Subject: Radio shuttles for our deep-lane pallet racks

Good morning,

We run the cold stores of the public food reserve. Driving trucks into lanes 40 m deep damages the racks. We need a two-way radio pallet shuttle: a battery cart that runs along the lane under the pallets, lifts one and carries it. The tender covers about 200 a year.

It must carry 1,500 kg on pallets 1,200 mm across the lane by 1,000 mm, at 0.8 m/s loaded and 1.2 m/s empty. It should raise a pallet within 3 s, at least 15 mm clear of the rails. Pallets sag up to 20 mm in the middle. One battery, which one person can swap, must last 8 hours at 25 pallets an hour, over 20 m on average. If power fails, the shuttle must stop within 1 m. Stores go down to -20 °C.

The rails are in place. The wheel ledges are 70 mm wide and lie 163 mm below the pallets. Their inner edges are 886 mm apart and turn down 25 mm, with an outside bend of 6 mm. Below the ledges, 60 mm is free between the rails.

A truck moves the shuttle between lanes on forks 500 mm apart at their centres, so it may weigh 300 kg and be 1,300 mm long at most. Our handsets work at 433 MHz and our chargers at 48 V. Our spare motor controllers suit motors up to 750 W each.

Staff work at the lane mouth, so lifting parts must not trap fingers. Each end needs a stop button. We tender for spares too, so wearing items must be catalogue sizes from more than one supplier.

Price counts as much as quality: we expect a middle-priced machine. We know you as a sheet-metal and welding shop with a small machine room, where large dedicated tools will not pay at this number.

Regards,
Stores Procurement

The designer's answer:

Heights are above the rail ledges unless stated.

**1. Fitting under a sagging pallet**

The pallet's underside is at 163 mm. The lowered treads reach 148.5 mm, which leaves 14.5 mm. The hatch pulls, the highest point in the middle, reach 133.4 mm and leave 29.6 mm, which is 9.6 mm more than the 20 mm sag. If the sag follows a parabola over the 1,026 mm between the rails' webs, it is 12 mm at the treads' inner edges, so only about 2 mm is left there.

I take 230 kg for the shuttle. Each wheel then carries (1,500 + 230) × 10 / 4 = 4.3 kN, and each lifting beam 7.5 kN.

**2. A belly that hangs between the rails**

The wheels stand outboard on the ledges and the frame hangs 20 mm below them. The alternative is an underside level with the ledges. Between battery tray and deck there is 139.5 mm, and the pack with folded handles needs 132 mm. A level underside would leave 119.5 mm, too little for this pack.

Four nylon rollers on upright studs run against the turned-down lips with 2 mm of play a side. Their faces lie wholly below the 6 mm bend.

**3. One driven axle**

The wheels are 130 mm, with 9 mm free under the lowered beams. Wheels of 150 mm would hit the beams.

- Rolling, at an assumed 2 %: 0.02 × 17.3 kN × 0.065 m = 22 N m.
- Starting at 0.3 m/s² adds 1,730 × 0.3 × 0.065 = 34 N m, 56 N m in all.
- A 750 W servo gives 2.39 N m × 15 × 0.92 = 33 N m rated and 99 N m peak.

Driving both axles would add a second chain. One axle needs a friction of only 865 N / 8.65 kN = 0.10, so one is enough on rails free of frost. On frost the cart must start more gently, as rolling alone takes 0.04; this has to be tested.

The axles are 35 mm 42CrMo4 bar. The wheel load acts 62.5 mm outside the bearing, which gives 270 N m. With the chain's peak pull this makes 395 N m at the sprocket, or 111 MPa on the section that the keyway leaves.

**4. Lifting on cranks**

Two cross shafts carry four cranks of 20 mm throw, so half a turn gives 40 mm. Each crank's roller runs in a slot under its beam, between a hardened track and a keeper, so the beam is driven both ways.

- Four screw jacks could lift within 3 s, but need four gear heads and end stops. A crank that overruns its top or bottom by a few degrees does no harm, and at the top the load puts no torque on the drive.
- Hydraulic cylinders would bring oil above and beside food.
- A motor for each shaft would tilt the pallet if one lagged. One motor drives the rear shaft and a chain ties the front one to it. Two turnbuckles tension this chain and time the cranks.

The load needs 15 kN × 0.020 m = 300 N m at mid stroke, estimated at 350 with beams and friction. The same servo gives 2.39 × 184 × 0.85 = 374 N m. The current limit of 1.5 holds the chain's pull to 561 N m / 0.0583 m = 9.6 kN, close to the gearbox's 10 kN radial rating. The pull acts 40.5 mm out on the 50 mm long shaft, so the supplier must confirm the rating there, or the limit must fall.

**5. Keeping the beams upright**

A bowed pallet may bear on a tread's edge, 85 mm off the beam's middle. Two guide pins per beam share this: 7.5 kN × 85 mm / 2 = 319 N m each. Bushes 70 mm apart turn it into 4.6 kN a bush. A rib beside each guide block props the side plate.

**6. A frame that jigs itself**

The frame is laser-cut S235 plate, 1.9 to 15.9 mm thick. Its upright plates locate each other by tabs and slots with 0.2 mm of play, and the whole is then welded. This needs no dedicated tools, whereas a cast frame needs patterns. Pads 80 mm wide lie over the forks at 500 mm centres.

**7. Power, radio and cables**

The 48 V, 30 Ah pack holds 1.44 kWh. Rolling a loaded 20 m takes 346 N × 20 m = 7 kJ. With the empty way back, the lift and losses, a pallet takes about 12 kJ, so 25 an hour is 83 W. With 53 W for the controls, 8 hours take 1.1 kWh.

The aerial stands in a pocket of an acetal corner block, outside the steel. All cables lie on the fixed frame, so none flexes when the cart travels or lifts. They cross the axles on steel trays.

**Making**

- Frame, covers, beams: laser-cut, folded where needed, welded, powder-coated.
- Axles, lift shafts: sawn ground bar, milled and drilled.
- Hubs, cranks, guide pins: turned. The pins are hardened and ground.
- Guide blocks, corner blocks: milled.
- Tyres: a small mould. Treads: laser-cut from bought aluminium tread plate, 3 mm thick with lugs of 1.5 mm.
- Bought: servos, gearboxes, flange bearings, chains, sprockets, track rollers, bushes, bumpers, battery, controls, sensors.

**Assembly**

1. Weld and coat the frame.
2. Lower the built-up lift shafts into the walls' open slots, then fit pads and bearings.
3. Fit axle bearings, guide blocks, guide rollers and both ends.
4. Push the axles through their bearings. Pin the cranks.
5. Fit gearmotors and chains, then electrics and harness.
6. Fit wheels and deck, set the cam tracks on the cranks' rollers, lower the beams, and fit keepers and bay covers from below.
7. Insert the battery and close the hatch.

For a wheel change, bay cover and keepers come off and the beam is lifted away, because its skirt, even when raised, still overlaps the tyre by 6 mm. That is slow, but the skirt shields the wheel.

**Check against the brief**

- 1,500 kg: drive torque met, 56 of 99 N m to travel and about 350 of 561 N m to lift; frame and beams to be tested, also with off-centre loads.
- Speeds: met. 3,000 rpm / 15 allows 1.36 m/s; the controller holds 1.2 and 0.8.
- Lift within 3 s: met, 1.84 s at full motor speed.
- 15 mm clear: met, 25.5 mm less about 2 mm of tyre sink.
- 20 mm sag: to be tested. On the assumed curve about 2 mm is left at the treads, and a pallet sagging 25 mm would touch.
- Rails: met. The width is 1,000 mm in 1,026 mm, and the belly uses 20 of the 60 mm. The inner 3 mm or so of each tyre runs over the lip's bend and carries less.
- 8 hours: to be tested, above all in the cold. They take 76 % of the pack's rated energy, and such cells can give less at -20 °C, so its maker's cold curve must show whether it needs heating.
- One-person battery swap: not shown. It is 20 kg with two handles, but its middle lies 339 mm in from the cart's side, so the lift must be assessed at that reach.
- Stop within 1 m: missed when empty on frosted rails. Loaded, the motor's brake and the rolling resistance together need 554 J / 1,384 N = 0.4 m. Empty at 1.2 m/s, stopping in 1 m takes a friction of (166 − 46) N / 1,150 N = 0.10 at the driven axle, which frost may not give, so the idle axle needs a spring brake too, on a short chain, as one round the axle would hit the cross member. With both axles braked, 120 N / 2,300 N = 0.05 is enough. This brake's size, mounting and wiring have still to be worked out, and the stop then tested on frosted rails.
- -20 °C: to be tested. The flange bearings have cold-store grease and the treads an elastic adhesive; gearboxes and controls still need a cold rating.
- 300 kg: met on the 230 kg estimate. The pieces may add up to about 250 kg, so it must be weighed.
- 1,300 mm: met, 1,141 mm over the keys.
- 750 W a motor, stop buttons: met.
- Forks: centres met, but the belly leaves only 40 mm to lower the blades and draw them out, so the buyer must tell us their thickness.
- 48 V: voltage met; whether the buyer's chargers suit this type of cell is still to be asked.
- 433 MHz over 40 m: to be tested.
- Fingers: met under the beams' ends, missed at their sides off the rails, between tread and pallet, and between pallet and rails. Unguarded, the gaps under their ends would open from 10 to 50 mm. A plate hung from each beam end reaches 55 mm down, so at full lift it still laps the frame's end plate by 5 mm, and the 4 mm between the two are too narrow for a finger. The side plates' top corners are cut back to let it down. The crank guards hang 10 mm off the side plates, which lets a finger in, so this gap must be narrowed. Between tread and pallet the lift has to close 14.5 mm; there the buzzer sounds before each lift, which warns but doesn't guard. Setting down closes 25.5 mm between pallet and rails. How to guard these two gaps is still open and must be settled before release.
- Catalogue wearing items: met for chains, bushes, rollers and bumpers, which are rubber buffers of 30 x 40 mm. Met too for the flange bearings: their housings need dowel holes or reamed bolt holes, but only the inserts wear, so we tender the inserts UC207 and SB207, with cold-store grease, as the spares. Only partly met for the sprockets, of which those on the lift shafts need hubs on both sides; missed for tyres, cam tracks and guide pins, which we make. Bought wheels, of a size still to be worked out, hardened strip and shafting must replace these, and one-sided hubs the two-sided, once their shorter keys are proved. Plain shafting lacks the pins' flange, so its fixing under the beam has yet to be proved at 319 N m. The model has neither these parts nor the idle axle's brake, which must be added before release. The battery still needs a second source in its size.
- No large dedicated tools: met. Embossing the treads would take a press tool 1 m long, so they are cut from bought tread plate. Lugs higher than 1.5 mm would cost some of the 2 mm under a sagging pallet, so each delivery is gauged.
- Price: not costed; quotes are needed before we tender.

Two more weak spots remain. The bumpers stand only 7 mm farther out than the screws in the corner blocks, so in a hard knock the rubber gives way and a flat wall meets the blocks too; an inserted key stands another 7 mm out and is met first. Longer buffers must replace them, for which the 1,300 mm leaves room. And a beam that jams on its way down can bend its keepers at the drive's peak torque, so a lower current limit for the way down must be worked out from their strength.

design.py (build123d, millimetres) builds the pieces and their assembly, and ends with product, the parts list, where each made piece names the folder of its shop programs. Its other words: bodies: what moves as one, the first standing still; joins: how the copies of a body hold; joints: a tree, each at 0 in the pose drawn; loops: pins that close a linkage; couples: gears, screws, belts and cables; rolls: how it runs on the floor; cables: drawn only; order: each copy with the way it comes from, and how far; show: about six seconds of the product at work; along: threaded on before the wire is fixed; carries: the load of its use; yearly: how many are made in a year; spec: the ratings, loads, sizes and flows of such a product; drives: what moves each axis; tools: tool points with their payload; tolerances: datums, sizes and fits that matter, by piece. Part 1 of 4:

FILE: design.py
"""Two-way radio pallet shuttle for 1,500 kg: four wheels on the rack's rails, two lifting beams on crank cams."""

import math
from collections import namedtuple

from build123d import *


# x runs across the lane, y along it, z up from the belly. The belly hangs between the rails, RAIL_LEDGE below the wheels.
WIDTH, PAYLOAD, MASS = 1000, 1500, 230
FOIL, THIN, LIGHT, MEDIUM, PLATE, THICK, HEAVY, SLAB = 0.76, 1.9, 3.04, 4.76, 6.35, 7.94, 9.53, 12.7  # stock sheet and plate
CLEARANCE_HOLE = {3: 3.4, 4: 4.5, 5: 5.5, 6: 6.6, 8: 9, 10: 11, 12: 12.5, 14: 15}
PITCH = {3: 0.5, 4: 0.7, 5: 0.8, 6: 1, 8: 1.25, 10: 1.5, 12: 1.75, 14: 2}
TAP_DRILL = {3: 2.5, 4: 3.3, 5: 4.2, 6: 5, 8: 6.8, 10: 8.5}
TAP_RUNOUT, DRILL_POINT = 3, 0.3  # pitches drilled past a blind thread; height of the drill's point per diameter
LEAD_IN, SLIP = 0.5, 0.04  # chamfer of bores and shaft ends; play of a hub on its shaft

# Frame
END_Y, FRAME_TOP = 509, 149  # inner face of the end plates
END_FACE, WING_Z = END_Y + PLATE, 37
SIDE_X = 425  # inner face of the side plates
SIDE_FACE = SIDE_X + THICK
WALL_X, WALL_TOP = 304, 145  # inner walls
WALL_FACE = WALL_X + PLATE
CROSS_Y = 349  # cross members and bay ribs
RIB_HIGH, RIB_LOW = 100, 66
GUIDE_RIB_Y, GUIDE_RIB_TOP = (-55, 55), 145  # one rib beside each guide block; its height at the side plate
WALL_TAB, CROSS_TAB, RIB_TAB = (50, 90), (108, 133), (20, 45)  # from and to which height a plate's tabs stand in the slots of the next
TAB_PLAY, TAB_SHORT = 0.2, 0.5
DOWEL_D, DOWEL_L = 6, 20  # spring pins that locate axle bearings and guides; the side plates are drilled for them from outside, after welding
MOTOR_WALL_X = -244
FORK_PAD_X, FORK_PAD_W = 250, 80
FLOOR_TOP = MEDIUM + THIN
BAY_W, BAY_X = SIDE_X - WALL_FACE, (SIDE_X + WALL_FACE) / 2  # the bays under the beams, which hold the cranks
COVER_PLAY, COVER_BAR_W, COVER_SCREW_X = 1, 20, (-40, 40)
COVER_BAR_Y = [s * y for s in (-1, 1) for y in (170, END_Y - COVER_BAR_W / 2)]
BUZZER_AT, BUZZER_LENGTH = (-190, -420), 30  # in the floor
KEY_NOTCH = (26, 41)  # in the floor, for the nut of the key switch; no finger passes beside the switch
GROMMET_HOLE, SENSOR_BORE, TRUNK_BORE, TRUNK_SLIT = 16, 4, 8, 9  # the trunks are laid in through the slit, with their plugs on
SENSOR_WAY = (488, 62)  # y and z of the corner sensors' cable holes
AERIAL_WAY = (-488, 36)  # the same for the aerial's lead; in the right wall its grommet stays empty
TRUNK_X, TRUNK_Z = {"bus": -204, "controller": -175, "safety": -136, "panel": -20}, 134  # cable holes in the cross members
CROSS_FACE = CROSS_Y + PLATE
CABLE_TRAY, CABLE_TRAY_X, CABLE_TRAY_TOP = (220, 74), -106, 112  # length and reach; it carries the trunks over an axle
CABLE_TRAY_LEG, CABLE_TRAY_LIP, CABLE_TRAY_SCREWS = 30, 14, [(x, 90) for x in (-90, 90)]
TIE_MOUNT, TIE_MOUNT_Y, TIE_MOUNT_Z = (19, 12, 13), 408, 119  # foot, saddle and height; where the trunks are tied down on the tray

# Deck and hatch
DECK_TOP, DECK_FLANGE, DECK_LENGTH = 150, 22, 1014
DECK_PLAY, DECK_HOLE = 1, 6  # beside each inner wall; its tabs float on shoulder screws
DECK_UNDER = DECK_TOP - THIN
DECK_SCREW_Y, DECK_SCREW_Z, DECK_TAB, DRIVER_HOLE = (-485, -75, 75, 485), 96, 24, 11  # below the lowered beams, where a driver reaches them
HATCH, HATCH_X = (272, 496), 154
HATCH_OPENING, SOCKET_NOTCH = (190, 476), (27, 140)  # the pack passes with 3 of play all round; the notch is for its socket and plug
WELL_GUIDE, WELL_GUIDE_Y, WELL_GUIDE_Z = (20, 150), 150, 40  # flange and length; they lead the pack past both servos, down to its tray
LIP_WIDE, LIP_DEEP, LIP_PLAY = 20, 12, 1.5
PULL, PULL_SLOT, PULL_Y = (76, 21), (70, 18.6), 222
PULL_MOUTH, PULL_DEEP, PULL_WALL, PULL_SLANT = (68, 16), 16, 0.8, 20  # the cup slants under the hatch, so that a fingertip hooks in

# End panels
PANEL, PANEL_Z, PANEL_R, PANEL_NOTCH, PANEL_BLEND = (760, 132), 77, 30, (70, 25), 3
PANEL_SCREWS = [(s * x, PANEL_Z + z) for s in (-1, 1) for x, z in ((52, 45), (52, -45), (337, 45))]
WINDOW, WINDOW_Z, PANE = (60, 23), 131.5, 5
DISPLAY, DISPLAY_Z, BEZEL, DIGIT_X = 40, 62, 47, 8.5
BUTTON_X, BUTTON_PITCH, BUTTON_Z, BUTTON_SLOT = 175, 52, 104, 46
BUTTON_XS = [BUTTON_X + k * BUTTON_PITCH for k in (-1, 0, 1)]
BUTTON_BEZEL, BUTTON_CAP, BUTTON_TRAVEL, BLOCK_DEPTH = 40, 28, 2.5, 40
SWITCH_HOLE, SWITCH_THREAD = 22.3, 22  # IEC 60947-5-1 panel hole
KEY_Z, KEY_SWITCH_LENGTH = 18, 40
NAMEPLATE, NAMEPLATE_AT = (158, 60), (-197, 91)
BUMPER_D, BUMPER_OUT, BUMPER_STUD, BUMPER_Z = 30, 40, 20, 27  # rubber buffers with an M8 stud; they stand farther out than the corner blocks
BUMPERS_AT = [(s * x, BUMPER_Z) for s in (-1, 1) for x in (228, 324)]
BLOCK_X, BLOCK_LEG_X, BLOCK_Z, BLOCK_TOP = 385, 423, 6, 98
BLOCK_ARM, BLOCK_LEG = 25, 40  # how far they stand out
BLOCK_LEG_SCREWS, BLOCK_ARM_SCREW, BLOCK_SEAT = ((404, 21), (404, 84)), (478, 85), (12.7, 3)
BLOCK_FILLET = 6.5
SLEEVE_D, SLEEVE_BORE, SLEEVE_FLANGE, SLEEVE_HOLE = 8, 6.4, (12, 1), 8.2  # steel sleeves take the screws' clamping force
EYE, EYE_AT, EYE_R = (38, 20), (474, 62), 3.5  # round corners
EYE_CHAMFER = 1.5
SENSOR, SENSOR_HOLES, SENSOR_HOLE_BACK = (31, 20, 11), 25.4, 4
EYE_SENSOR_OUT, EYE_SCREW_SEAT = 16, (6.5, 4)
SENSOR_FORK_W, SENSOR_FORK_Z, SENSOR_FORK_OUT = 56, (98, 116, 146), 40  # inside width; bottom, top of the web, top of the cheeks
SENSOR_FORK_SCREWS = ((-8, 107), (8, 107))
SENSOR_Y, SENSOR_AIMS = 25, ((126, 10), (116, 30))  # behind the end plate; height and degrees above level
SLIM_SENSOR, SLIM_SENSOR_HOLES, SLIM_SENSOR_BACK, LENS, SLIM_LENS = (25, 16, 8), 19, 10, 7, 4
LOAD_SENSOR_X, LOAD_SENSOR_Y, LOAD_SENSOR_Z = 307, 450, 147  # both look up from a notch in the deck's right edge, where a cloth reaches their lenses
SENSOR_NOTCH, SENSOR_NOTCH_Z = 30, 128  # width in deck and wall; its floor in the wall
LEAD_SLOT, LEAD_Z = 8, 120  # under the notch, for the sensor's cable and too narrow for a finger
SENSOR_STRAP, STRAP_SCREW_Y, STRAP_Z = (58, 14), (-22, 22), LOAD_SENSOR_Z - SLIM_SENSOR_BACK  # it bridges the wall's notch
AERIAL_AT, AERIAL_OUT, AERIAL_D, AERIAL_HIGH = (-404, AERIAL_WAY[1]), 26, 10, 38  # upright in the leg of a plastic corner block, outside the steel
AERIAL_POCKET, AERIAL_POCKET_Z, AERIAL_POCKET_DEEP = (49, 16), 52.5, 34

# Travel
TRAVEL_SPEED = 1200  # mm a second, empty; whenever the beams are up, the controller allows 800
AXLE_Y, AXLE_Z, AXLE_D = 398, 85, 35
WHEEL_D, WHEEL_W, WHEEL_X, HUB_D, TYRE_EDGE = 130, 45, 491, 84, 2
RAIL_LEDGE = AXLE_Z - WHEEL_D / 2
TYRE_CROWN, RIM_GROOVE, RIM_GROOVE_Z = 0.4, (5, 2), (-10, -22.5, -35)  # width and depth of the grooves that key the tyre to its hub
HUB_WEB, WEB_HOLE, HUB_KEYWAY = 5, 20, 38  # the end washer clamps the hub's web against the axle's end; depth of the blind keyway
AXLE_LENGTH = 2 * (WHEEL_X - HUB_WEB)
AXLE_HOLE, WALL_AXLE_HOLE = 50, 44
END_WASHER, END_SCREW_SINK, AXLE_TAP = (34, 4), 18, 21
END_SPIGOT = (WEB_HOLE - 0.2, 3)  # it centres the washer and stops short of the axle
WHEEL_KEY_X, WHEEL_KEY_L = 465, 32
BEARING_TILT = 45  # the axle bearings' bolts lie on the diagonal
LANE_CLEAR, LANE_PLAY, LEDGE_BEND = 886, 2, 6  # shuttle rails whose ledges end in lips turned down 25 or more: width between the lips, play a side, outside radius
GUIDE_ROLLER_D, GUIDE_ROLLER_W, GUIDE_ROLLER_EDGE = 60, 14, 1
GUIDE_ROLLER_X = (LANE_CLEAR - GUIDE_ROLLER_D) / 2 - LANE_PLAY
GUIDE_ROLLER_Z = RAIL_LEDGE - LEDGE_BEND + GUIDE_ROLLER_EDGE - GUIDE_ROLLER_W  # its whole face runs on the lip's flat, under the bend
LUG, LUG_Z, ROLLER_NOTCH, ROLLER_ROOM = (36, 32), 20, (60, 20), 3

Flange = namedtuple("Flange", "length width bolts hole thick high middle bore seat ring start outer rim")  # the inner ring is so long, and starts so far from the back
UCFL207 = Flange(161, 90, 130, 16, 15, 34, 19, 35, 72, 42.9, 1.5, 20, 46.1)
BLF207 = Flange(122, 89, 100, 11, 13, 22, 10.5, 35, 72, 32, 2, 17, 46.1)
FLANGE_DOWEL = (48, 17)  # along and across the line of the bolts
GRUB, GRUB_BACK, GRUB_TURNS = (8, 6), 6.5, (-150, -30)  # the inner ring's screws: thread and length; from the ring's end
# Pads set the lift bearings out beyond the beams' inner legs, which so need no notches and stay below the deck's top through the whole stroke.
BEARING_PAD, BEARING_PAD_T, BEARING_PAD_HOLE = (132, 32), 15.88, 42  # its band round the bolts
BEARING_PAD_ENDS = (52, 44, 29)  # width of foot and crown; how far they reach under and over the shaft
LIFT_BEARING_X = WALL_FACE + BEARING_PAD_T
FITTED_BOLT, FITTED_SHANK = (10, 50), (BLF207.hole, 32.5)  # DIN 609; before welding, wall and pad are clamped, reamed together and marked as a pair
FREE_HOLE = 11.5  # one bolt locates a lift bearing; the other has play in its housing, so that any housing fits
BOLT_ACCESS_D = 26  # in the motor wall, through which these bolts go in

Key = namedtuple("Key", "wide high in_shaft in_hub")
KEYS = {**dict.fromkeys((19, 20), Key(6, 6, 3.5, 2.8)), **dict.fromkeys((32, 35), Key(10, 8, 5, 3.3))}  # DIN 6885, by shaft

Chain = namedtuple("Chain", "pitch roller inside inner pin plate waist outer tooth rows over_pins")
CHAIN_08B = Chain(12.7, 8.51, 7.75, 11.3, 4.45, 11.81, 9.4, 1.55, 7.2, (0,), 17)  # ISO 606
CHAIN_10B = Chain(15.875, 10.16, 9.65, 13.28, 5.08, 14.73, 11.8, 1.6, 9.1, (0,), 19.6)
CHAIN_10B2 = CHAIN_10B._replace(tooth=9, rows=(-8.3, 8.3), over_pins=36.2)
Run = namedtuple("Run", "chain first second links x turnbuckles")  # teeth of both sprockets; x of the chain's middle; the pins at which turnbuckles start
TRAVEL_RUN = Run(CHAIN_08B, 19, 19, 56, -271, ())
LIFT_RUN = Run(CHAIN_10B2, 23, 15, 34, -275, ())
# The tie chain only goes half a turn to and fro, so each run has a turnbuckle: together they tension it, against each other they time the front cranks.
TIE_RUN = Run(CHAIN_10B, 22, 22, 88, 280, (7, 52))  # both lengths are odd, so that they end in connecting links and have no cranked one
TURNBUCKLE_LINKS, TURNBUCKLE_ROD, TURNBUCKLE_BODY, TURNBUCKLE_NUT = 8, 10, (17, 60), 5  # M10 left and right, 12 of travel each way
SPACER_D, SPACER_WALL, SHORT_SPACER = 40, 2, 27  # tubes that set each sprocket off from a bearing, and the flag from a sprocket
HUB_X = LIFT_BEARING_X + BLF207.start - SHORT_SPACER  # where the hubs on the lift shafts stop
Hub = namedtuple("Hub", "bore d start end screw")  # along the shaft, from the chain's middle
AXLE_HUB, TRAVEL_PINION_HUB = Hub(35, 60, -3.6, 24.4, 14), Hub(20, 52, -3.6, 24.4, 14)
LIFT_HUB = Hub(35, 70, HUB_X + LIFT_RUN.x - 46, HUB_X + LIFT_RUN.x, 21)
TIE_HUB = Hub(35, 70, TIE_RUN.x - HUB_X, TIE_RUN.x - HUB_X + 34, -15)
AXLE_RING_X = UCFL207.start + UCFL207.ring - SIDE_X
LONG_SPACER = TRAVEL_RUN.x + AXLE_HUB.start - AXLE_RING_X
AXLE_KEY_L, LIFT_KEY_L, TIE_KEY_L, FLAG_KEY_L = 25, 45, 32, 22
AXLE_KEY_X = TRAVEL_RUN.x + (AXLE_HUB.start + AXLE_HUB.end) / 2
LIFT_KEY_X = LIFT_RUN.x - (LIFT_HUB.start + LIFT_HUB.end) / 2
TIE_KEY_X = TIE_RUN.x - (TIE_HUB.start + TIE_HUB.end) / 2
CHAIN_WINDOW = (26, 102)  # in the cross member


def pitch_radius(chain, teeth):
    return chain.pitch / 2 / math.sin(math.pi / teeth)


def centres(run):
    """The distance between the sprockets at which the chain is taut."""
    step, distance = pitch_radius(run.chain, run.first) - pitch_radius(run.chain, run.second), run.links * run.chain.pitch / 2
    for _ in range(20):
        slant = math.asin(step / distance)
        wrapped = run.first * (0.5 + slant / math.pi) + run.second * (0.5 - slant / math.pi)
        distance = (run.links - wrapped) * run.chain.pitch / 2 / math.cos(slant)
    return distance


# Lift
LIFT_Y, LIFT_Z, LIFT_D, LIFT_LENGTH = centres(TIE_RUN) / 2, 76, 35, 769
THROW = 20
STROKE = 2 * THROW
CRANK_X, CRANK_D, CRANK_L, CRANK_BORE_DEPTH = 361, 64, 35.5, 24
CRANK_PIN_D, CRANK_PIN_L, CLIP_GROOVE = 20, 28.5, (19, 1.3)  # groove to DIN 471
CROSS_PIN_D, CROSS_PIN_L, CROSS_PIN_X = 10, 60, 373.5
ROLLER_D, ROLLER_W, ROLLER_Z = 47, 25, LIFT_Z - THROW  # NATR20 track roller
CRANK_ACCESS_D, CRANK_ACCESS_Z = 80, 70
SHAFT_SLOT = 44  # open at the top of the walls: each shaft is let down with its sprockets on
SLOT_TAB, SLOT_TAB_Z = (56, 30), LIFT_Z + BEARING_PAD_ENDS[2] + 2  # the deck's tabs shut these slots down to the bearing pads
ACCESS_COVER, ACCESS_SCREW_Y = (114, 88), (-49, 49)
CHAIN_GUARD, CHAIN_GUARD_Z, CHAIN_GUARD_STEP = (690, 137), 9, (424, 36)  # length and height; lower edge; length and top of the step over the battery tray
GUARD_POST, GUARD_POST_FLATS, GUARD_POST_THREAD, GUARD_POSTS = 40, 8, 8, [(y, z) for y in (-180, 180) for z in (52, 104)]
FLAG_X = LIFT_RUN.x - LIFT_HUB.start + LONG_SPACER
FLAG_D, FLAG_REACH, FLAG_W, FLAG_PLAY = 66, 52, 22, 0.3
FLAG_KEY_X = FLAG_X + FLAG_KEY_L / 2 + LEAD_IN
SWITCH_R, SWITCH_GAP, SWITCH_LENGTH = 43, 2, 45
SWITCH_BRACKET_X, SWITCH_BRACKET, SWITCH_BRACKET_SCREWS = -118, (42, 142, 16, 44), [(x, 33) for x in (18, 32)]  # foot, arm, below and above the shaft

# Lifting beams
BEAM_W, SKIRT_DEEP, BEAM_TOP, BEAM_LENGTH = 182, 60, 164, 1010
BEAM_DEEP = 56  # the inner leg
BEAM_X, BEAM_UNDER = (WIDTH - BEAM_W) / 2, BEAM_TOP - MEDIUM
GUARD, GUARD_X = (656, 54), 443  # between the wheels, where it still laps over the side plate at full lift
END_GUARD, END_GUARD_NOTCH = (170, 55), (9, 49)  # under each beam end, where it still laps over the end plate at full lift; the side plates' top corners are notched for it
TREAD_W, LUG_PITCH, LUG_FOOT, LUG_HIGH, LUG_SLOPE, LUG_GRID = 170, 45, (38, 10), 1.5, 40, (9, 46)
PAD, PAD_R, PAD_OFFSET, PAD_SEAT = (58, 680), 5, -15, (64, 0.5)  # length and depth of the pins' seats, which are milled after welding
PAD_UNDER, GUIDE_X = BEAM_UNDER - HEAVY, BEAM_X + PAD_OFFSET
TRACK_L, TRACK_T, TRACK_SLOT, TRACK_R, TRACK_SCREW_Y, TRACK_PLAY = 124, 20, 90, 8, (-53.5, 53.5), 0.3
HANGER_H, HANGER_TAP, KEEPER_H = 50, 16, 10
TRACK_TOP, TRACK_FACE, KEEPER_TOP = PAD_UNDER - HANGER_H, ROLLER_Z + ROLLER_D / 2, ROLLER_Z - ROLLER_D / 2 - TRACK_PLAY
GUIDE_Y, GUIDE_D, GUIDE_PLAY, GUIDE_L, GUIDE_ROOT = 130, 30, 0.2, 140, 2
GUIDE_FLANGE, GUIDE_SPIGOT, GUIDE_BOLT_SQUARE, GUIDE_SPIGOT_HOLE, GUIDE_SPIGOT_ROOT, GUIDE_SPIGOT_SINK = (58, 8), (10, 6), 32, 10.1, 0.8, 12
PAD_CLAMP_D, PAD_CLAMP_Y = 7, (-190, -70, 70, 190)  # through pad and web, under the tread, for the screws that hold the welded beam on the mill
GUIDE_BLOCK, GUIDE_BLOCK_Z, GUIDE_BLOCK_SCREWS, GUIDE_BLOCK_TAP = (56, 70, 82), 94, (50, 56), 16
GUIDE_DOWEL_Y, GUIDE_DOWEL_DEEP = (-25, 25), 15  # only the front block of a beam is pinned; the rear one finds its place on the beam's pin before it is drawn up
BUSH_D, BUSH_PRESS, BUSH_L, BUSH_FLANGE = 34, 0.06, 16, (42, 2)  # wrapped bush to ISO 3547, whose bore is GUIDE_D once it is pressed in

# Gearmotors
Gearbox = namedtuple("Gearbox", "d length pilot pilot_high circle screw tap shaft shaft_length key ratio")
TRAVEL_GEARBOX = Gearbox(80, 111, 60, 3, 70, 6, 13, 20, 40, 25, 15)
LIFT_GEARBOX = Gearbox(115, 140, 80, 4, 100, 10, 18, 32, 50, 40, 120)
SERVO, SERVO_FLANGE, SERVO_PILOT, SERVO_CIRCLE, SERVO_SHAFT = 80, 10, 70, 90, (19, 35)  # 80 mm servo flange
SERVO_STATOR, SERVO_BRAKE, SERVO_ENCODER = 100, 135, 155  # where each section ends, from the flange
SERVO_PLUGS, SERVO_PLUG_OUT = {"power": 85, "brake": 118, "encoder": 145}, 50
SERVO_TORQUE, SERVO_RPM = 2.39, 3000
MOTOR_PLATE, MOTOR_PLATE_SCREWS, MOTOR_SLOT, MOTOR_WINDOW, PILOT_PLAY = (154, 120), (120, 90), 17, (98, 92), 0.05
GEARBOX_X = MOTOR_WALL_X + HEAVY
# A washer and a screw clamp the lift pinion against the collar of its shaft; the shim between them is chosen to bring both sprockets into line.
SHAFT_COLLAR, SHAFT_TAP, PINION_SHIM, PINION_WASHER_D = (40, 5.5), (10, 22), (45, 2), 44  # diameter and height; thread and depth; diameter and thickness
PINION_SEAT = SHAFT_COLLAR[1] + PINION_SHIM[1]
PINION_KEY_Z = PINION_SEAT + LEAD_IN + LIFT_GEARBOX.key / 2
LIFT_PINION_HUB = Hub(LIFT_GEARBOX.shaft, 57, -12.8, GEARBOX_X - PINION_SEAT - LIFT_RUN.x, 26)
TRAVEL_MOTOR, LIFT_MOTOR = (centres(TRAVEL_RUN) - AXLE_Y, AXLE_Z), (LIFT_Y - centres(LIFT_RUN), LIFT_Z)
JACK_BLOCK, JACK_GAP, JACK_OUT, JACK_Z = (24, 24, 15.88), 8, 8, 40  # each motor's jack lies under a lift shaft

# Battery and electrics
BATTERY, BATTERY_X, BATTERY_EAR, BATTERY_SCREW_Y = (184, 420, 124), 161, (70, 25, 4), 226
TRAY_PLAY, TRAY_POST, TRAY_FLANGE_Y, CLINCH_HOLE = 1, (80, 94), 238, 8.7
TRAY_LIP, TRAY_LIP_ANGLE = 26, 68  # the lips flare further than the deck's opening lets the pack stray
WELL_X = BATTERY_X - HATCH_OPENING[0] / 2  # the well's side toward the servos
SOCKET, SOCKET_AT = (22, 30, 34), (-30, 104)  # y and height on the pack's side
MOUNT_D, MOUNT_H = 15, 15
ELECTRICS, ELECTRICS_AT = (272, 186), (-84, -19)
ELECTRICS_TOP = FLOOR_TOP + MOUNT_H + MEDIUM
MOUNTS = [(x, y) for x in (-164, 42) for y in (-88, 64)]
Unit = namedtuple("Unit", "at size ears")  # a box with two fixing ears, ears apart along y
TRAVEL_DRIVE, LIFT_DRIVE = Unit((-194, -19), (48, 136, 62), 150), Unit((-134, -19), (48, 136, 62), 150)
CONTACTOR, FUSE, CONVERTER = Unit((-82, 24), (40, 44, 52), 60), Unit((-36, 24), (26, 64, 24), 78), Unit((12, 24), (48, 66, 26), 80)
RESISTOR, RESISTOR_TERMINALS = Unit((-170, 45), (46, 66, 26), 78), {"lead": -24}  # the braking resistor lies along x on the front cross member, which cools it
EAR, TERMINAL_H = 3, 8
DRIVE_TERMINALS = {"motor": -58, "encoder": -42, "control": -24, "plus": -4, "minus": 12, "resistor": 28, "bus in": 44, "bus out": 60}  # along y, from the unit's middle
CONTACTOR_TERMINALS, FUSE_TERMINALS, CONVERTER_TERMINALS = {"in": -12, "out": 12}, {"drives": -22, "controls": 0, "in": 22}, {"out": -22, "in": 22}
RAIL_X, RAIL_Z, RAIL_LENGTH, RAIL_SCREW_X = -166, 85, 184, (-80, 80)  # top-hat rail 35 x 7.5, EN 60715
MODULES, MODULE_H, MODULE_DEPTH = {"Controller": (-206, 100), "Safety relay": (-136, 36), "Radio modem": (-98, 36)}, 90, 64  # x and width
MODULE_STEP, MODULE_PLUG = 14, (10, 14, 34)  # depth of its shoulders; the plug strip on each: depth, height, and distance from the rail's middle
CLIP, CLIP_X, CLIP_Y, LOAD_CLIP_Y, CLIP_Z = (19, 8, 11), (120, 250), 462, 440, 14  # foot, saddle and height; where the corner and load sensors' cables lie
BOARD_T, BOARD_HOLE, BOARD_INSET, BOARD_R, STANDOFF = 1.6, 3.2, 5, 2, 10
PANEL_BOARD, INTERFACE_BOARD, INTERFACE_AT = (140, 56), (150, 94), (-26, -61)
DISPLAY_ROWS = 30.48
# On each board, only leads with the same pin-out have the same plug.
PLUG_SIZE = {**{ways: (2.5 * ways + 2.4, 5.8, 10) for ways in (2, 3, 4, 5, 6, 8, 12)}, 20: (33, 9, 16), 26: (40.6, 9, 16)}  # header and plug, by ways
PANEL_PLUGS = {  # ways, place on the board, turn
    "trunk": (20, (48, 0), 90), "green": (4, (-54, 10), 0), "red": (5, (-54, 0), 0), "yellow": (4, (-54, -10), 0), "key": (2, (24, -22), 0),
    "left eye": (3, (46, -22.5), 0), "right eye": (3, (-46, -22), 0), "pallet": (3, (24, 22), 0), "edge": (3, (-24, 22), 0), "load": (3, (-24, -22), 0)}
INTERFACE_PLUGS = {
    "front trunk": (20, (8, -38), 0), "rear trunk": (20, (8, 6), 0), "controller": (26, (-40, -16), 0), "safety": (12, (-44, -38), 0), "supply": (4, (56, 39), 0),
    "contactor": (8, (-50, 39), 0), "down": (3, (-28, 39), 0), "up": (3, (-12, 39), 0), "travel brake": (2, (62, -28), 0), "lift brake": (2, (62, 12), 0),
    "travel drive": (6, (-56, 6), 0), "lift drive": (6, (-56, 22), 0)}

BOTH = (-1, 1)
UP = (Align.CENTER, Align.CENTER, Align.MIN)
DOWN = (Align.CENTER, Align.CENTER, Align.MAX)


def corners(size, about=(0, 0)):
    """The four corners of a rectangle."""
    return [(about[0] + i * size[0] / 2, about[1] + j * size[1] / 2) for i in BOTH for j in BOTH]


def diagonals(circle):
    """Four places on a bolt circle, at 45 degrees."""
    return corners((circle / math.sqrt(2),) * 2)


def board_holes(size, about=(0, 0)):
    return corners((size[0] - 2 * BOARD_INSET, size[1] - 2 * BOARD_INSET), about)


def ears(unit):
    return [(unit.at[0], unit.at[1] + s * unit.ears / 2) for s in BOTH]


EAR_Y, EAR_Z = (f(math.radians(BEARING_TILT)) for f in (math.cos, math.sin))


def on_axle_flanges(along, across):
    """Places on a side plate, at both ends of each bearing's flange."""
    return [(s * (AXLE_Y + k * along * EAR_Y + across * EAR_Z), AXLE_Z - k * along * EAR_Z + across * EAR_Y) for s in BOTH for k in BOTH]


AXLE_BOLTS, AXLE_DOWELS = on_axle_flanges(UCFL207.bolts / 2, 0), on_axle_flanges(*FLANGE_DOWEL)
FLANGE_DOWELS = [(k * FLANGE_DOWEL[0], -FLANGE_DOWEL[1]) for k in BOTH]
GUIDE_DOWELS = [(y - GUIDE_Y, GUIDE_BLOCK_Z) for y in GUIDE_DOWEL_Y]
RIB_Y = [s * (CROSS_Y + PLATE / 2) for s in BOTH]
RESISTOR_SCREWS = [(RESISTOR.at[0] + s * RESISTOR.ears / 2, RESISTOR.at[1]) for s in BOTH]
STRAP_SCREWS = [(s * LOAD_SENSOR_Y + y, STRAP_Z) for s in BOTH for y in STRAP_SCREW_Y]
BLF207_BOLTS = [(k * BLF207.bolts / 2, 0) for k in BOTH]
LIFT_BOLTS = [(s * LIFT_Y + y, LIFT_Z) for s in BOTH for y, _ in BLF207_BOLTS]
PIN_SEATS = [(0, s * GUIDE_Y) for s in BOTH]
PIN_SCREWS = [p for seat in PIN_SEATS for p in corners((GUIDE_BOLT_SQUARE,) * 2, seat)]
ACCESS_SCREWS = [(s * LIFT_Y + y, CRANK_ACCESS_Z) for s in BOTH for y in ACCESS_SCREW_Y]
GUIDE_BOLTS = [p for s in BOTH for p in corners(GUIDE_BLOCK_SCREWS, (s * GUIDE_Y, GUIDE_BLOCK_Z))]
MOTOR_BOLTS = [p for motor in (TRAVEL_MOTOR, LIFT_MOTOR) for p in corners(MOTOR_PLATE_SCREWS, motor)]
UNIT_SCREWS = [p for unit in (TRAVEL_DRIVE, LIFT_DRIVE, CONTACTOR, FUSE, CONVERTER) for p in ears(unit)]


def holes(d, places):
    """Round holes in the sketch at hand."""
    with Locations(*places):
        Circle(d / 2, mode=Mode.SUBTRACT)


def tabs(start, end, span):
    """On the plate at hand, whose ends then reach almost through to start and end."""
    with Locations(((start + end) / 2, sum(span) / 2)):
        Rectangle(end - start - 2 * TAB_SHORT, span[1] - span[0])


def slots(places, thick, span):
    """In the plate at hand, for the tabs of plates that are so thick."""
    with Locations(*[(place, sum(span) / 2) for place in places]):
        Rectangle(thick + TAB_PLAY, span[1] - span[0] + TAB_PLAY, mode=Mode.SUBTRACT)


def shaft_slots(turn):
    """For both lift shafts, in the plate at hand; they are open toward turn, 90 being up."""
    with Locations(*[Location((s * LIFT_Y, LIFT_Z), turn) * Pos(FRAME_TOP / 2, 0) for s in BOTH]):
        SlotCenterToCenter(FRAME_TOP, SHAFT_SLOT, mode=Mode.SUBTRACT)


def tapped_hole(d, depth):
    """A blind thread that runs down from z = 0, with the tap drill's hole and point under it."""
    core, drilled = TAP_DRILL[d], depth + TAP_RUNOUT * PITCH[d]
    with BuildPart() as hole:
        with BuildSketch(Plane.XZ):
            Polygon((0, 0), (0, -drilled - DRILL_POINT * core), (core / 2, -drilled), (core / 2, -depth), (d / 2, -depth), (d / 2, 0), align=None)
        revolve(axis=Axis.Z)
    return hole.part


def bent_section(middle, thick):
    """Sheet folded along a middle line, with an inside radius of its thickness."""
    points = [Vector(p) for p in middle]
    lefts = [(b - a).normalized().rotate(Axis.Z, 90) * thick / 2 for a, b in zip(points, points[1:])]
    offsets = [lefts[0], *((a + b) / (1 + a.normalized().dot(b.normalized())) for a, b in zip(lefts, lefts[1:])), lefts[-1]]
    with BuildSketch() as section:
        with BuildLine():
            Polyline(*[p + o for p, o in zip(points, offsets)], *[p - o for p, o in zip(points, offsets)][::-1], close=True)
        make_face()
        for point, offset, before, after in zip(points[1:], offsets[1:], lefts, lefts[1:]):
            inside = offset if before.cross(after).Z > 0 else -offset
            fillet(section.vertices().sort_by_distance(point + inside)[0], thick)
            fillet(section.vertices().sort_by_distance(point - inside)[0], 2 * thick)
    return section.sketch


def at(point, z=(0, 0, 1), x=None):
    """A place: where a piece's origin and its z and x axes lie."""
    return Plane(origin=point, x_dir=x or ((0, 1, 0) if abs(z[0]) > 0.9 else (1, 0, 0)), z_dir=z).location


# ---------------------------------------------------------------- frame: plates are drawn flat, with the cart's z as their y


def make_side_plate():
    with BuildPart() as plate:
        with BuildSketch():
            Rectangle(2 * END_Y, FRAME_TOP, align=(Align.CENTER, Align.MIN))
            with Locations((-END_Y, FRAME_TOP), (END_Y, FRAME_TOP)):  # for the beams' end guards
                RectangleRounded(2 * END_GUARD_NOTCH[0], 2 * END_GUARD_NOTCH[1], 4, mode=Mode.SUBTRACT)
            tabs(-END_FACE, END_FACE, WALL_TAB)
            slots(RIB_Y, PLATE, RIB_TAB)
            with Locations((-AXLE_Y, 0), (AXLE_Y, 0)):
                RectangleRounded(ROLLER_NOTCH[0], 2 * ROLLER_NOTCH[1], 4, mode=Mode.SUBTRACT)
            holes(AXLE_HOLE, [(s * AXLE_Y, AXLE_Z) for s in BOTH])
            holes(CLEARANCE_HOLE[14], AXLE_BOLTS)
            holes(DOWEL_D, AXLE_DOWELS + GUIDE_DOWELS)
            holes(CRANK_ACCESS_D, [(s * LIFT_Y, CRANK_ACCESS_Z) for s in BOTH])  # the cranks go in here
            holes(5, ACCESS_SCREWS)
            holes(CLEARANCE_HOLE[8], GUIDE_BOLTS)
            holes(DRIVER_HOLE, [(y, DECK_SCREW_Z) for y in DECK_SCREW_Y])
            holes(GROMMET_HOLE, [(s * SENSOR_WAY[0], SENSOR_WAY[1]) for s in BOTH])
        extrude(amount=THICK)
    return plate.part


def make_inner_wall():
    with BuildPart() as wall:
        with BuildSketch():
            Rectangle(2 * END_Y, WALL_TOP, align=(Align.CENTER, Align.MIN))
            tabs(-END_FACE, END_FACE, WALL_TAB)
            slots([*RIB_Y, *GUIDE_RIB_Y], PLATE, RIB_TAB)
            slots(RIB_Y, PLATE, CROSS_TAB)
            holes(WALL_AXLE_HOLE, [(s * AXLE_Y, AXLE_Z) for s in BOTH])
            shaft_slots(90)
            holes(FITTED_SHANK[0], LIFT_BOLTS)
            holes(GROMMET_HOLE, [AERIAL_WAY, *[(s * SENSOR_WAY[0], SENSOR_WAY[1]) for s in BOTH]])
            with Locations(*[(s * LOAD_SENSOR_Y, WALL_TOP) for s in BOTH]):
                RectangleRounded(SENSOR_NOTCH, 2 * (WALL_TOP - SENSOR_NOTCH_Z), 2, mode=Mode.SUBTRACT)
                SlotCenterToCenter(2 * (WALL_TOP - LEAD_Z), LEAD_SLOT, rotation=90, mode=Mode.SUBTRACT)
            holes(4, STRAP_SCREWS + [(y, DECK_SCREW_Z) for y in DECK_SCREW_Y])
            holes(5, GUARD_POSTS)
        extrude(amount=PLATE)
    return wall.part


def make_end_plate():
    with BuildPart() as plate:
        with BuildSketch():
            Rectangle(2 * SIDE_X, FRAME_TOP, align=(Align.CENTER, Align.MIN))
            with Locations((0, WING_Z)):  # the wings reach over the rails' ledges
                Rectangle(WIDTH, FRAME_TOP - WING_Z, align=(Align.CENTER, Align.MIN))
            with Locations((0, WINDOW_Z)):
                Rectangle(*WINDOW, mode=Mode.SUBTRACT)
            with Locations((0, DISPLAY_Z)):
                Rectangle(DISPLAY + 1, DISPLAY + 1, mode=Mode.SUBTRACT)
            with Locations(*[(s * EYE_AT[0], EYE_AT[1]) for s in BOTH]):
                RectangleRounded(*EYE, EYE_R, mode=Mode.SUBTRACT)
            slots([s * (WALL_X + PLATE / 2) for s in BOTH], PLATE, WALL_TAB)  # behind the end panel
            slots([s * (SIDE_X + THICK / 2) for s in BOTH], THICK, WALL_TAB)  # behind the corner blocks
            holes(CLEARANCE_HOLE[8], [AERIAL_AT])
            holes(SWITCH_HOLE, [(0, KEY_Z), *[(x, BUTTON_Z) for x in BUTTON_XS]])
            holes(CLEARANCE_HOLE[8], BUMPERS_AT)
            holes(6, [(s * x, z) for s in BOTH for x, z in (*BLOCK_LEG_SCREWS, BLOCK_ARM_SCREW)])
            holes(5, PANEL_SCREWS + [(RAIL_X + x, RAIL_Z) for x in RAIL_SCREW_X])
            holes(4, SENSOR_FORK_SCREWS)
            holes(3, board_holes(PANEL_BOARD, (0, DISPLAY_Z)))
        extrude(amount=PLATE)
    return plate.part


def make_cross_member():
    with BuildPart() as member:
        with BuildSketch():
            with Locations((0, FLOOR_TOP)):
                Rectangle(2 * WALL_X, DECK_UNDER - FLOOR_TOP, align=(Align.CENTER, Align.MIN))
            tabs(-WALL_FACE, WALL_FACE, CROSS_TAB)
            slots([MOTOR_WALL_X - THICK / 2], THICK, WALL_TAB)
            with Locations((TRAVEL_RUN.x, AXLE_Z)):
                RectangleRounded(*CHAIN_WINDOW, 6, mode=Mode.SUBTRACT)
            holes(GROMMET_HOLE, [(x, TRUNK_Z) for x in TRUNK_X.values()])
            with Locations(*[(x, TRUNK_Z) for x in TRUNK_X.values()]):
                Rectangle(TRUNK_SLIT, DECK_TOP - TRUNK_Z, align=(Align.CENTER, Align.MIN), mode=Mode.SUBTRACT)
            holes(5, [(SWITCH_BRACKET_X + x, LIFT_Z + z) for x, z in SWITCH_BRACKET_SCREWS])
            holes(5, [(CABLE_TRAY_X + x, z) for x, z in CABLE_TRAY_SCREWS])
            holes(4, RESISTOR_SCREWS)
        extrude(amount=PLATE)
    return member.part


def make_motor_wall():
    with BuildPart() as wall:
        with BuildSketch():
            with Locations((0, FLOOR_TOP)):
                Rectangle(2 * CROSS_Y, DECK_UNDER - FLOOR_TOP, align=(Align.CENTER, Align.MIN))
            tabs(-CROSS_Y - PLATE, CROSS_Y + PLATE, WALL_TAB)
            with Locations(TRAVEL_MOTOR, LIFT_MOTOR):
                RectangleRounded(*MOTOR_WINDOW, 8, mode=Mode.SUBTRACT)
            shaft_slots(90)
            holes(BOLT_ACCESS_D, LIFT_BOLTS)
            holes(8, MOTOR_BOLTS)
        extrude(amount=THICK)
    return wall.part


def make_bay_rib():
    with BuildPart() as rib:
        with BuildSketch():
            Polygon((0, FLOOR_TOP), (BAY_W, FLOOR_TOP), (BAY_W, RIB_LOW), (0, RIB_HIGH), align=None)
            tabs(-PLATE, BAY_W + THICK, RIB_TAB)
        extrude(amount=PLATE / 2, both=True)
    return rib.part


def make_guide_rib():
    """Props the side plate over its whole height against the tilting moment in a guide block, and passes under the beam's inner leg."""
    with BuildPart() as rib:
        with BuildSketch():
            Polygon((0, FLOOR_TOP), (BAY_W, FLOOR_TOP), (BAY_W, GUIDE_RIB_TOP), (0, RIB_HIGH), align=None)
            tabs(-PLATE, BAY_W, RIB_TAB)
        extrude(amount=PLATE / 2, both=True)
    return rib.part


def make_floor():
    with BuildPart() as floor:
        with BuildSketch():
            Rectangle(2 * WALL_X, 2 * END_Y)
            with Locations((0, -END_Y), (0, END_Y)):
                RectangleRounded(KEY_NOTCH[0], 2 * KEY_NOTCH[1], 3, mode=Mode.SUBTRACT)
            holes(CLEARANCE_HOLE[4], MOUNTS)
            holes(SWITCH_HOLE, [BUZZER_AT])
        extrude(amount=THIN)
    return floor.part


def make_cover_bar():
    with BuildPart() as bar:
        with BuildSketch():
            Rectangle(BAY_W, COVER_BAR_W)
            holes(5, [(x, 0) for x in COVER_SCREW_X])
        extrude(amount=PLATE)
    return bar.part


def make_fork_pad():
    with BuildPart() as pad:
        with BuildSketch():
            Rectangle(FORK_PAD_W, 2 * END_Y)
        extrude(amount=MEDIUM)
    return pad.part


def make_roller_lug():
    """The guide roller's stud is at the origin; +x is toward the side plate."""
    with BuildPart() as lug:
        with BuildSketch() as outline:
            with Locations((SIDE_X - GUIDE_ROLLER_X, 0)):
                Rectangle(*LUG, align=(Align.MAX, Align.CENTER))
            fillet(outline.vertices().group_by(Axis.X)[0], 8)
            holes(10, [(0, 0)])
        extrude(amount=HEAVY)
    return lug.part


def make_jack_block():
    with BuildPart() as block:
        with BuildSketch():
            Rectangle(*JACK_BLOCK[:2], align=(Align.MIN, Align.CENTER))
            holes(8, [(JACK_OUT, 0)])
        extrude(amount=JACK_BLOCK[2])
    return block.part


def make_battery_tray():
    half_x, half_y, low = BATTERY[0] / 2 + TRAY_PLAY + THIN, BATTERY[1] / 2 + TRAY_PLAY + THIN * 1.5, THIN / 2
    post_top, lip = TRAY_POST[1] - low, Vector(half_x, low) + Vector(TRAY_LIP, 0).rotate(Axis.Z, TRAY_LIP_ANGLE)
    with BuildPart() as tray:
        with BuildSketch(Plane.XZ):  # the floor and its two lips
            add(bent_section([(-lip.X, lip.Y), (-half_x, low), (half_x, low), (lip.X, lip.Y)], THIN))
        extrude(amount=BATTERY[1] / 2 - 4 * THIN, both=True)
        with BuildSketch(Plane.YZ):  # the posts that the pack's ears are screwed to
            add(bent_section([(-TRAY_FLANGE_Y, post_top), (-half_y, post_top), (-half_y, low), (half_y, low), (half_y, post_top), (TRAY_FLANGE_Y, post_top)], THIN))
        extrude(amount=TRAY_POST[0] / 2, both=True)
        with Locations(*[(0, s * BATTERY_SCREW_Y, TRAY_POST[1]) for s in BOTH]):
            Hole(CLINCH_HOLE / 2, THIN)
    return tray.part


# ---------------------------------------------------------------- covers


def make_deck():
    half, top = WALL_FACE + DECK_PLAY + THIN / 2, DECK_TOP - THIN / 2
    with BuildPart() as deck:
        with BuildSketch(Plane.XZ):
            add(bent_section([(-half, DECK_TOP - DECK_FLANGE), (-half, top), (half, top), (half, DECK_TOP - DECK_FLANGE)], THIN))
        extrude(amount=DECK_LENGTH / 2, both=True)
        for s in BOTH:
            with BuildSketch(Plane.YZ.offset(s * half)):  # the tabs for its screws, and those over the shafts' slots
                with Locations(*[(y, DECK_SCREW_Z - DECK_TAB / 2) for y in DECK_SCREW_Y]):
                    RectangleRounded(DECK_TAB, DECK_TOP - DECK_SCREW_Z, 5, align=(Align.CENTER, Align.MIN))
                with Locations(*[(t * LIFT_Y, SLOT_TAB_Z) for t in BOTH]):
                    RectangleRounded(*SLOT_TAB, 5, align=(Align.CENTER, Align.MIN))
            extrude(amount=THIN / 2, both=True)
        with BuildSketch(Plane.XY.offset(DECK_TOP)):
            with Locations((BATTERY_X, 0)):
                RectangleRounded(*HATCH_OPENING, 2)
            with Locations((WELL_X, 0)):
                RectangleRounded(2 * SOCKET_NOTCH[0], SOCKET_NOTCH[1], 2)
            with Locations(*[(LOAD_SENSOR_X, s * LOAD_SENSOR_Y) for s in BOTH]):
                RectangleRounded(SENSOR_NOTCH, SENSOR_NOTCH, 2, align=(Align.MIN, Align.CENTER))
        extrude(amount=-DECK_FLANGE, mode=Mode.SUBTRACT)
        with BuildSketch(Plane.YZ):
            with Locations(*[(y, DECK_SCREW_Z) for y in DECK_SCREW_Y]):
                Circle(DECK_HOLE / 2)
        extrude(amount=WIDTH / 2, both=True, mode=Mode.SUBTRACT)
    return deck.part


def make_well_guide():
    """An angle under the deck, whose face at x = 0 carries the opening's edge down past the servos"""
    flange, length = WELL_GUIDE
    with BuildPart() as guide:
        with BuildSketch(Plane.XZ):
            add(bent_section([(-flange, -THIN / 2), (-THIN / 2, -THIN / 2), (-THIN / 2, WELL_GUIDE_Z - DECK_UNDER)], THIN))
        extrude(amount=length / 2, both=True)
    return guide.part


def make_bay_cover():
    """Closes a bay from below and guards its cranks; +x is toward the side plate"""
    with BuildPart() as cover:
        with BuildSketch():
            RectangleRounded(BAY_W - 2 * COVER_PLAY, 2 * (END_Y - COVER_PLAY), 4)
            holes(GUIDE_ROLLER_D + 2 * ROLLER_ROOM, [(GUIDE_ROLLER_X - BAY_X, s * AXLE_Y) for s in BOTH])
            holes(CLEARANCE_HOLE[6], [(x, y) for x in COVER_SCREW_X for y in COVER_BAR_Y])
        extrude(amount=THIN)
    return cover.part


def make_access_cover():
    """Guards a crank behind its hole in the side plate"""
    with BuildPart() as cover:
        with BuildSketch():
            SlotOverall(*ACCESS_COVER)
            holes(CLEARANCE_HOLE[5], [(y, 0) for y in ACCESS_SCREW_Y])
        extrude(amount=THIN)
    return cover.part


def make_hatch():
    with BuildPart() as hatch:
        with BuildSketch():
            RectangleRounded(*HATCH, 2)
            with Locations((0, -PULL_Y), (0, PULL_Y)):
                Rectangle(*PULL_SLOT, mode=Mode.SUBTRACT)
        extrude(amount=THIN)
    return hatch.part


def make_hatch_lip():
    """An angle under the hatch, which centres it in the deck's opening"""
    with BuildPart() as lip:
        with BuildSketch(Plane.XZ):
            add(bent_section([(-LIP_WIDE, -THIN / 2), (-THIN / 2, -THIN / 2), (-THIN / 2, -LIP_DEEP)], THIN))
        extrude(amount=HATCH_OPENING[1] / 2 - LIP_PLAY, both=True)
    return lip.part


def make_end_panel():
    with BuildPart() as panel:
        with BuildSketch() as outline:
            with Locations((0, PANEL_Z)):
                RectangleRounded(*PANEL, PANEL_R)
            with Locations(*[(0, PANEL_Z + s * PANEL[1] / 2) for s in BOTH]):  # for the window and the key
                RectangleRounded(PANEL_NOTCH[0], 2 * PANEL_NOTCH[1], 5, mode=Mode.SUBTRACT)
            fillet([outline.vertices().sort_by_distance(mouth)[0] for mouth in corners((PANEL_NOTCH[0], PANEL[1]), (0, PANEL_Z))], PANEL_BLEND)
            with Locations((0, DISPLAY_Z)):
                Rectangle(DISPLAY + 1, DISPLAY + 1, mode=Mode.SUBTRACT)
            with Locations((BUTTON_X, BUTTON_Z)):
                SlotCenterToCenter(2 * BUTTON_PITCH, BUTTON_SLOT, mode=Mode.SUBTRACT)
            holes(CLEARANCE_HOLE[5], PANEL_SCREWS)
            holes(CLEARANCE_HOLE[8], BUMPERS_AT)
        extrude(amount=THICK)
    return panel.part


def make_nameplate():
    with BuildPart() as plate:
        with BuildSketch():
            Rectangle(*NAMEPLATE)
        extrude(amount=FOIL)
    return plate.part


def make_display_bezel():
    with BuildPart() as bezel:
        with BuildSketch():
            RectangleRounded(BEZEL, BEZEL, 1)
            Rectangle(DISPLAY, DISPLAY, mode=Mode.SUBTRACT)
        extrude(amount=LIGHT)
    return bezel.part


def make_window():
    with BuildPart() as pane:
        with BuildSketch():
            Rectangle(WINDOW[0] - 0.3, WINDOW[1] - 0.3)
        extrude(amount=PANE)
    return pane.part

def make_right_corner_block():
    """Drawn where it sits on the end plate, with z standing out from it."""
    with BuildPart() as block:
        with BuildSketch():
            with Locations((BLOCK_X, WING_Z)):
                Rectangle(WIDTH / 2 - BLOCK_X, BLOCK_TOP - WING_Z, align=Align.MIN)
            with Locations(EYE_AT):
                RectangleRounded(*EYE, EYE_R, mode=Mode.SUBTRACT)
        extrude(amount=BLOCK_ARM)
        chamfer(block.faces().sort_by(Axis.Z)[-1].inner_wires()[0].edges(), EYE_CHAMFER)
        with BuildSketch():
            with Locations((BLOCK_X, BLOCK_Z)):
                Rectangle(BLOCK_LEG_X - BLOCK_X, BLOCK_TOP - BLOCK_Z, align=Align.MIN)
        extrude(amount=BLOCK_LEG)
        fillet(block.edges().filter_by(Axis.Z).sort_by_distance((BLOCK_LEG_X, WING_Z, 0))[0], BLOCK_FILLET)
        with Locations(*[(x, z, BLOCK_LEG) for x, z in BLOCK_LEG_SCREWS], (*BLOCK_ARM_SCREW, BLOCK_ARM)):
            CounterBoreHole(SLEEVE_HOLE / 2, BLOCK_SEAT[0] / 2, BLOCK_SEAT[1])
        with Locations(*[at((EYE_AT[0] + s * SENSOR_HOLES / 2, WING_Z, EYE_SENSOR_OUT - SENSOR_HOLE_BACK), (0, -1, 0)) for s in BOTH]):  # the sensor's screws
            CounterBoreHole(CLEARANCE_HOLE[3] / 2, EYE_SCREW_SEAT[0] / 2, EYE_SCREW_SEAT[1], EYE_AT[1] - WING_Z)
    return block.part


def make_left_corner_block():
    with BuildPart() as block:
        add(mirror(make_right_corner_block(), Plane.YZ, mode=Mode.PRIVATE))
        with BuildSketch():  # the aerial's pocket
            with Locations((AERIAL_AT[0], AERIAL_POCKET_Z)):
                SlotOverall(*AERIAL_POCKET, rotation=90)
        extrude(amount=AERIAL_POCKET_DEEP, mode=Mode.SUBTRACT)
    return block.part


def sensor_screws(high, tilt):
    """Where the two screws of a pallet sensor lie on its cheek: behind the end plate, and high."""
    ahead = SENSOR[1] / 2 - SENSOR_HOLE_BACK
    c, s = math.cos(math.radians(tilt)), math.sin(math.radians(tilt))
    return [(SENSOR_Y - ahead * c + k * SENSOR_HOLES / 2 * s, high + ahead * s + k * SENSOR_HOLES / 2 * c) for k in BOTH]


def make_sensor_fork():
    """Holds both pallet sensors behind the window; y points into the cart"""
    half, (bottom, web_top, top) = (SENSOR_FORK_W + THIN) / 2, SENSOR_FORK_Z
    with BuildPart() as fork:
        with BuildSketch(Plane.XY.offset(bottom)):
            add(bent_section([(-half, SENSOR_FORK_OUT), (-half, THIN / 2), (half, THIN / 2), (half, SENSOR_FORK_OUT)], THIN))
        extrude(amount=top - bottom)
        with Locations((0, 0, web_top)):
            Box(2 * SENSOR_FORK_W, 2 * 3.5 * THIN, top, align=UP, mode=Mode.SUBTRACT)
        with Locations(*[at((x, THIN, z), (0, 1, 0)) for x, z in SENSOR_FORK_SCREWS]):
            Hole(CLEARANCE_HOLE[4] / 2, THIN)
        with Locations(*[at((s * half, y, z), (s, 0, 0)) for s, aim in zip(BOTH, SENSOR_AIMS) for y, z in sensor_screws(*aim)]):
            Cylinder(CLEARANCE_HOLE[3] / 2, THIN, mode=Mode.SUBTRACT)
    return fork.part


def make_sensor_strap():
    """Holds a load sensor in the inner wall's notch"""
    with BuildPart() as strap:
        with BuildSketch():
            RectangleRounded(*SENSOR_STRAP, 3)
            holes(CLEARANCE_HOLE[4], [(y, 0) for y in STRAP_SCREW_Y])
            holes(CLEARANCE_HOLE[3], [(s * SLIM_SENSOR_HOLES / 2, 0) for s in BOTH])
        extrude(amount=THIN)
    return strap.part


# ---------------------------------------------------------------- travel: shafts lie along x, keyways up


def keyed_shaft(d, length, keyways):
    """Ground bar, with a closed keyway at each x and length."""
    key = KEYS[d]
    with BuildPart() as bar:
        Cylinder(d / 2, length, rotation=(0, 90, 0))
        chamfer(bar.edges().filter_by(GeomType.CIRCLE), LEAD_IN)
        with BuildSketch(Plane.XY.offset(d / 2 - key.in_shaft)):
            for x, long in keyways:
                with Locations((x, 0)):
                    SlotOverall(long, key.wide)
        extrude(amount=key.high, mode=Mode.SUBTRACT)
    return bar.part


IDLE_KEYWAYS = [(s * WHEEL_KEY_X, WHEEL_KEY_L) for s in BOTH]
DRIVE_KEYWAYS = IDLE_KEYWAYS + [(AXLE_KEY_X, AXLE_KEY_L)]
FRONT_KEYWAYS = [(TIE_KEY_X, TIE_KEY_L)]
REAR_KEYWAYS = FRONT_KEYWAYS + [(LIFT_KEY_X, LIFT_KEY_L), (FLAG_KEY_X, FLAG_KEY_L)]


def axle(keyways):
    with BuildPart() as bar:
        add(keyed_shaft(AXLE_D, AXLE_LENGTH, keyways))
        with Locations(*[at((s * AXLE_LENGTH / 2, 0, 0), (s, 0, 0)) for s in BOTH]):
            add(tapped_hole(8, AXLE_TAP), mode=Mode.SUBTRACT)
    return bar.part


def make_drive_axle():
    return axle(DRIVE_KEYWAYS)


def make_idle_axle():
    return axle(IDLE_KEYWAYS)


def make_hub_form():
    """The hub's outside; its outer face is on z = 0."""
    wide, deep = RIM_GROOVE
    with BuildPart() as form:
        Cylinder(HUB_D / 2, WHEEL_W, align=DOWN)
        with BuildSketch(Plane.XZ):
            with Locations(*[(HUB_D / 2, z) for z in RIM_GROOVE_Z]):
                Rectangle(2 * deep, wide)
        revolve(axis=Axis.Z, mode=Mode.SUBTRACT)
    return form.part


def make_wheel_hub():
    """The keyway points to +x; it is milled from the inner face, and so has a round top."""
    key = KEYS[AXLE_D]
    with BuildPart() as hub:
        add(make_hub_form())
        with Locations(at((0, 0, -WHEEL_W), (0, 0, -1))):
            CounterBoreHole(WEB_HOLE / 2, (AXLE_D + SLIP) / 2, WHEEL_W - HUB_WEB)
        rims = hub.edges().filter_by(GeomType.CIRCLE).group_by(Axis.Z)
        chamfer([rims[0].sort_by(SortBy.RADIUS)[0], rims[-1].sort_by(SortBy.RADIUS)[0]], LEAD_IN)
        with BuildSketch(Plane.XY.offset(-WHEEL_W)):
            SlotCenterPoint((AXLE_D / 4, 0), (AXLE_D / 2 + key.in_hub, 0), key.wide)
        extrude(amount=HUB_KEYWAY, mode=Mode.SUBTRACT)
    return hub.part


def make_tyre_form(d=WHEEL_D):
    """The wheel's outside, with a crowned tread."""
    edge = d / 2 - TYRE_CROWN
    with BuildPart() as form:
        with BuildSketch(Plane.XZ) as section:
            with BuildLine():
                Polyline((edge, 0), (0, 0), (0, -WHEEL_W), (edge, -WHEEL_W))
                ThreePointArc((edge, -WHEEL_W), (d / 2, -WHEEL_W / 2), (edge, 0))
            make_face()
            fillet(section.vertices().group_by(Axis.X)[-1], TYRE_EDGE)
        revolve(axis=Axis.Z)
    return form.part


def make_tyre():
    """Cast onto the hub's whole width and into its grooves."""
    with BuildPart() as tyre:
        add(make_tyre_form())
        add(make_hub_form(), mode=Mode.SUBTRACT)
    return tyre.part


def make_end_washer():
    with BuildPart() as washer:
        Cylinder(END_WASHER[0] / 2, END_WASHER[1], align=UP)
        Cylinder(END_SPIGOT[0] / 2, END_SPIGOT[1], align=DOWN)
        rims = washer.edges().filter_by(GeomType.CIRCLE).group_by(Axis.Z)
        chamfer(rims[0] + rims[-1], LEAD_IN)
        with Locations((0, 0, END_WASHER[1])):
            CounterSinkHole(CLEARANCE_HOLE[8] / 2, END_SCREW_SINK / 2, counter_sink_angle=90)
    return washer.part


def spacer(length):
    with BuildPart() as tube:
        Cylinder(SPACER_D / 2, length, align=UP)
        Hole(SPACER_D / 2 - SPACER_WALL)
    return tube.part


def make_short_spacer():
    return spacer(SHORT_SPACER)


def make_long_spacer():
    return spacer(LONG_SPACER)


def motor_plate(gearbox):
    with BuildPart() as plate:
        with BuildSketch():
            RectangleRounded(*MOTOR_PLATE, 6)
            holes(gearbox.pilot + PILOT_PLAY, [(0, 0)])
            holes(CLEARANCE_HOLE[gearbox.screw], diagonals(gearbox.circle))
            with Locations(*corners(MOTOR_PLATE_SCREWS)):  # the slots take up the chain's slack
                SlotOverall(MOTOR_SLOT, CLEARANCE_HOLE[8], mode=Mode.SUBTRACT)
        extrude(amount=HEAVY)
        chamfer(plate.edges().group_by(Axis.Z)[-1].filter_by(GeomType.CIRCLE).sort_by(SortBy.RADIUS)[-1], LEAD_IN)
    return plate.part


def make_travel_motor_plate():
    return motor_plate(TRAVEL_GEARBOX)


def make_lift_motor_plate():
    return motor_plate(LIFT_GEARBOX)


# ---------------------------------------------------------------- lift


def lift_shaft(keyways):
    with BuildPart() as bar:
        add(keyed_shaft(LIFT_D, LIFT_LENGTH, keyways))
        with Locations((-CROSS_PIN_X, 0), (CROSS_PIN_X, 0)):  # both pins lie in one plane and time the cranks
            Hole(CROSS_PIN_D / 2)
    return bar.part


def make_front_lift_shaft():
    return lift_shaft(FRONT_KEYWAYS)


def make_rear_lift_shaft():
    return lift_shaft(REAR_KEYWAYS)


def make_crank():
    """The bore's mouth is on z = 0; the pin stands THROW toward +x."""
    with BuildPart() as crank:
        Cylinder(CRANK_D / 2, CRANK_L, align=UP)
        Cylinder((LIFT_D + SLIP) / 2, CRANK_BORE_DEPTH, align=UP, mode=Mode.SUBTRACT)
        with Locations((THROW, 0, CRANK_L)):
            Cylinder(CRANK_PIN_D / 2, CRANK_PIN_L, align=UP)
        rims = crank.edges().filter_by(GeomType.CIRCLE).group_by(Axis.Z)
        chamfer(rims[0] + rims[-1], LEAD_IN)
        with BuildSketch(Plane.XY.offset(CRANK_L + ROLLER_W)):
            with Locations((THROW, 0)):
                Circle(CRANK_PIN_D)
                Circle(CLIP_GROOVE[0] / 2, mode=Mode.SUBTRACT)
        extrude(amount=CLIP_GROOVE[1], mode=Mode.SUBTRACT)
        with Locations((0, 0, CROSS_PIN_X - CRANK_X)):
            Cylinder(CROSS_PIN_D / 2, CRANK_D, rotation=(0, 90, 0), mode=Mode.SUBTRACT)
    return crank.part


def make_bearing_pad():
    """The shaft's axis is at the origin. The foot, toward -y, props the bearing's overhung load against the wall; the crown shuts the lower part of the wall's slot."""
    (long, band), (wide, foot, crown) = BEARING_PAD, BEARING_PAD_ENDS
    with BuildPart() as pad:
        with BuildSketch() as outline:
            half = [(wide / 2, -foot), (long / 2, -band / 2), (long / 2, band / 2), (wide / 2, crown)]
            Polygon(*half, *[(-x, y) for x, y in half[::-1]], align=None)
            fillet(outline.vertices(), 6)
            holes(BEARING_PAD_HOLE, [(0, 0)])
            holes(FITTED_SHANK[0], BLF207_BOLTS)
        extrude(amount=BEARING_PAD_T)
    return pad.part


def make_pinion_washer():
    with BuildPart() as washer:
        Cylinder(PINION_WASHER_D / 2, MEDIUM, align=UP)
        Hole(CLEARANCE_HOLE[SHAFT_TAP[0]] / 2)
    return washer.part


def make_chain_guard():
    """Shuts the tie chain off from the battery's well; drawn flat, with the cart's z as its y."""
    with BuildPart() as guard:
        with BuildSketch():
            with Locations((0, CHAIN_GUARD_Z)):
                RectangleRounded(*CHAIN_GUARD, 4, align=(Align.CENTER, Align.MIN))
            RectangleRounded(CHAIN_GUARD_STEP[0], 2 * CHAIN_GUARD_STEP[1], 4, mode=Mode.SUBTRACT)
            shaft_slots(-90)
            holes(CLEARANCE_HOLE[5], GUARD_POSTS)
        extrude(amount=THIN)
    return guard.part
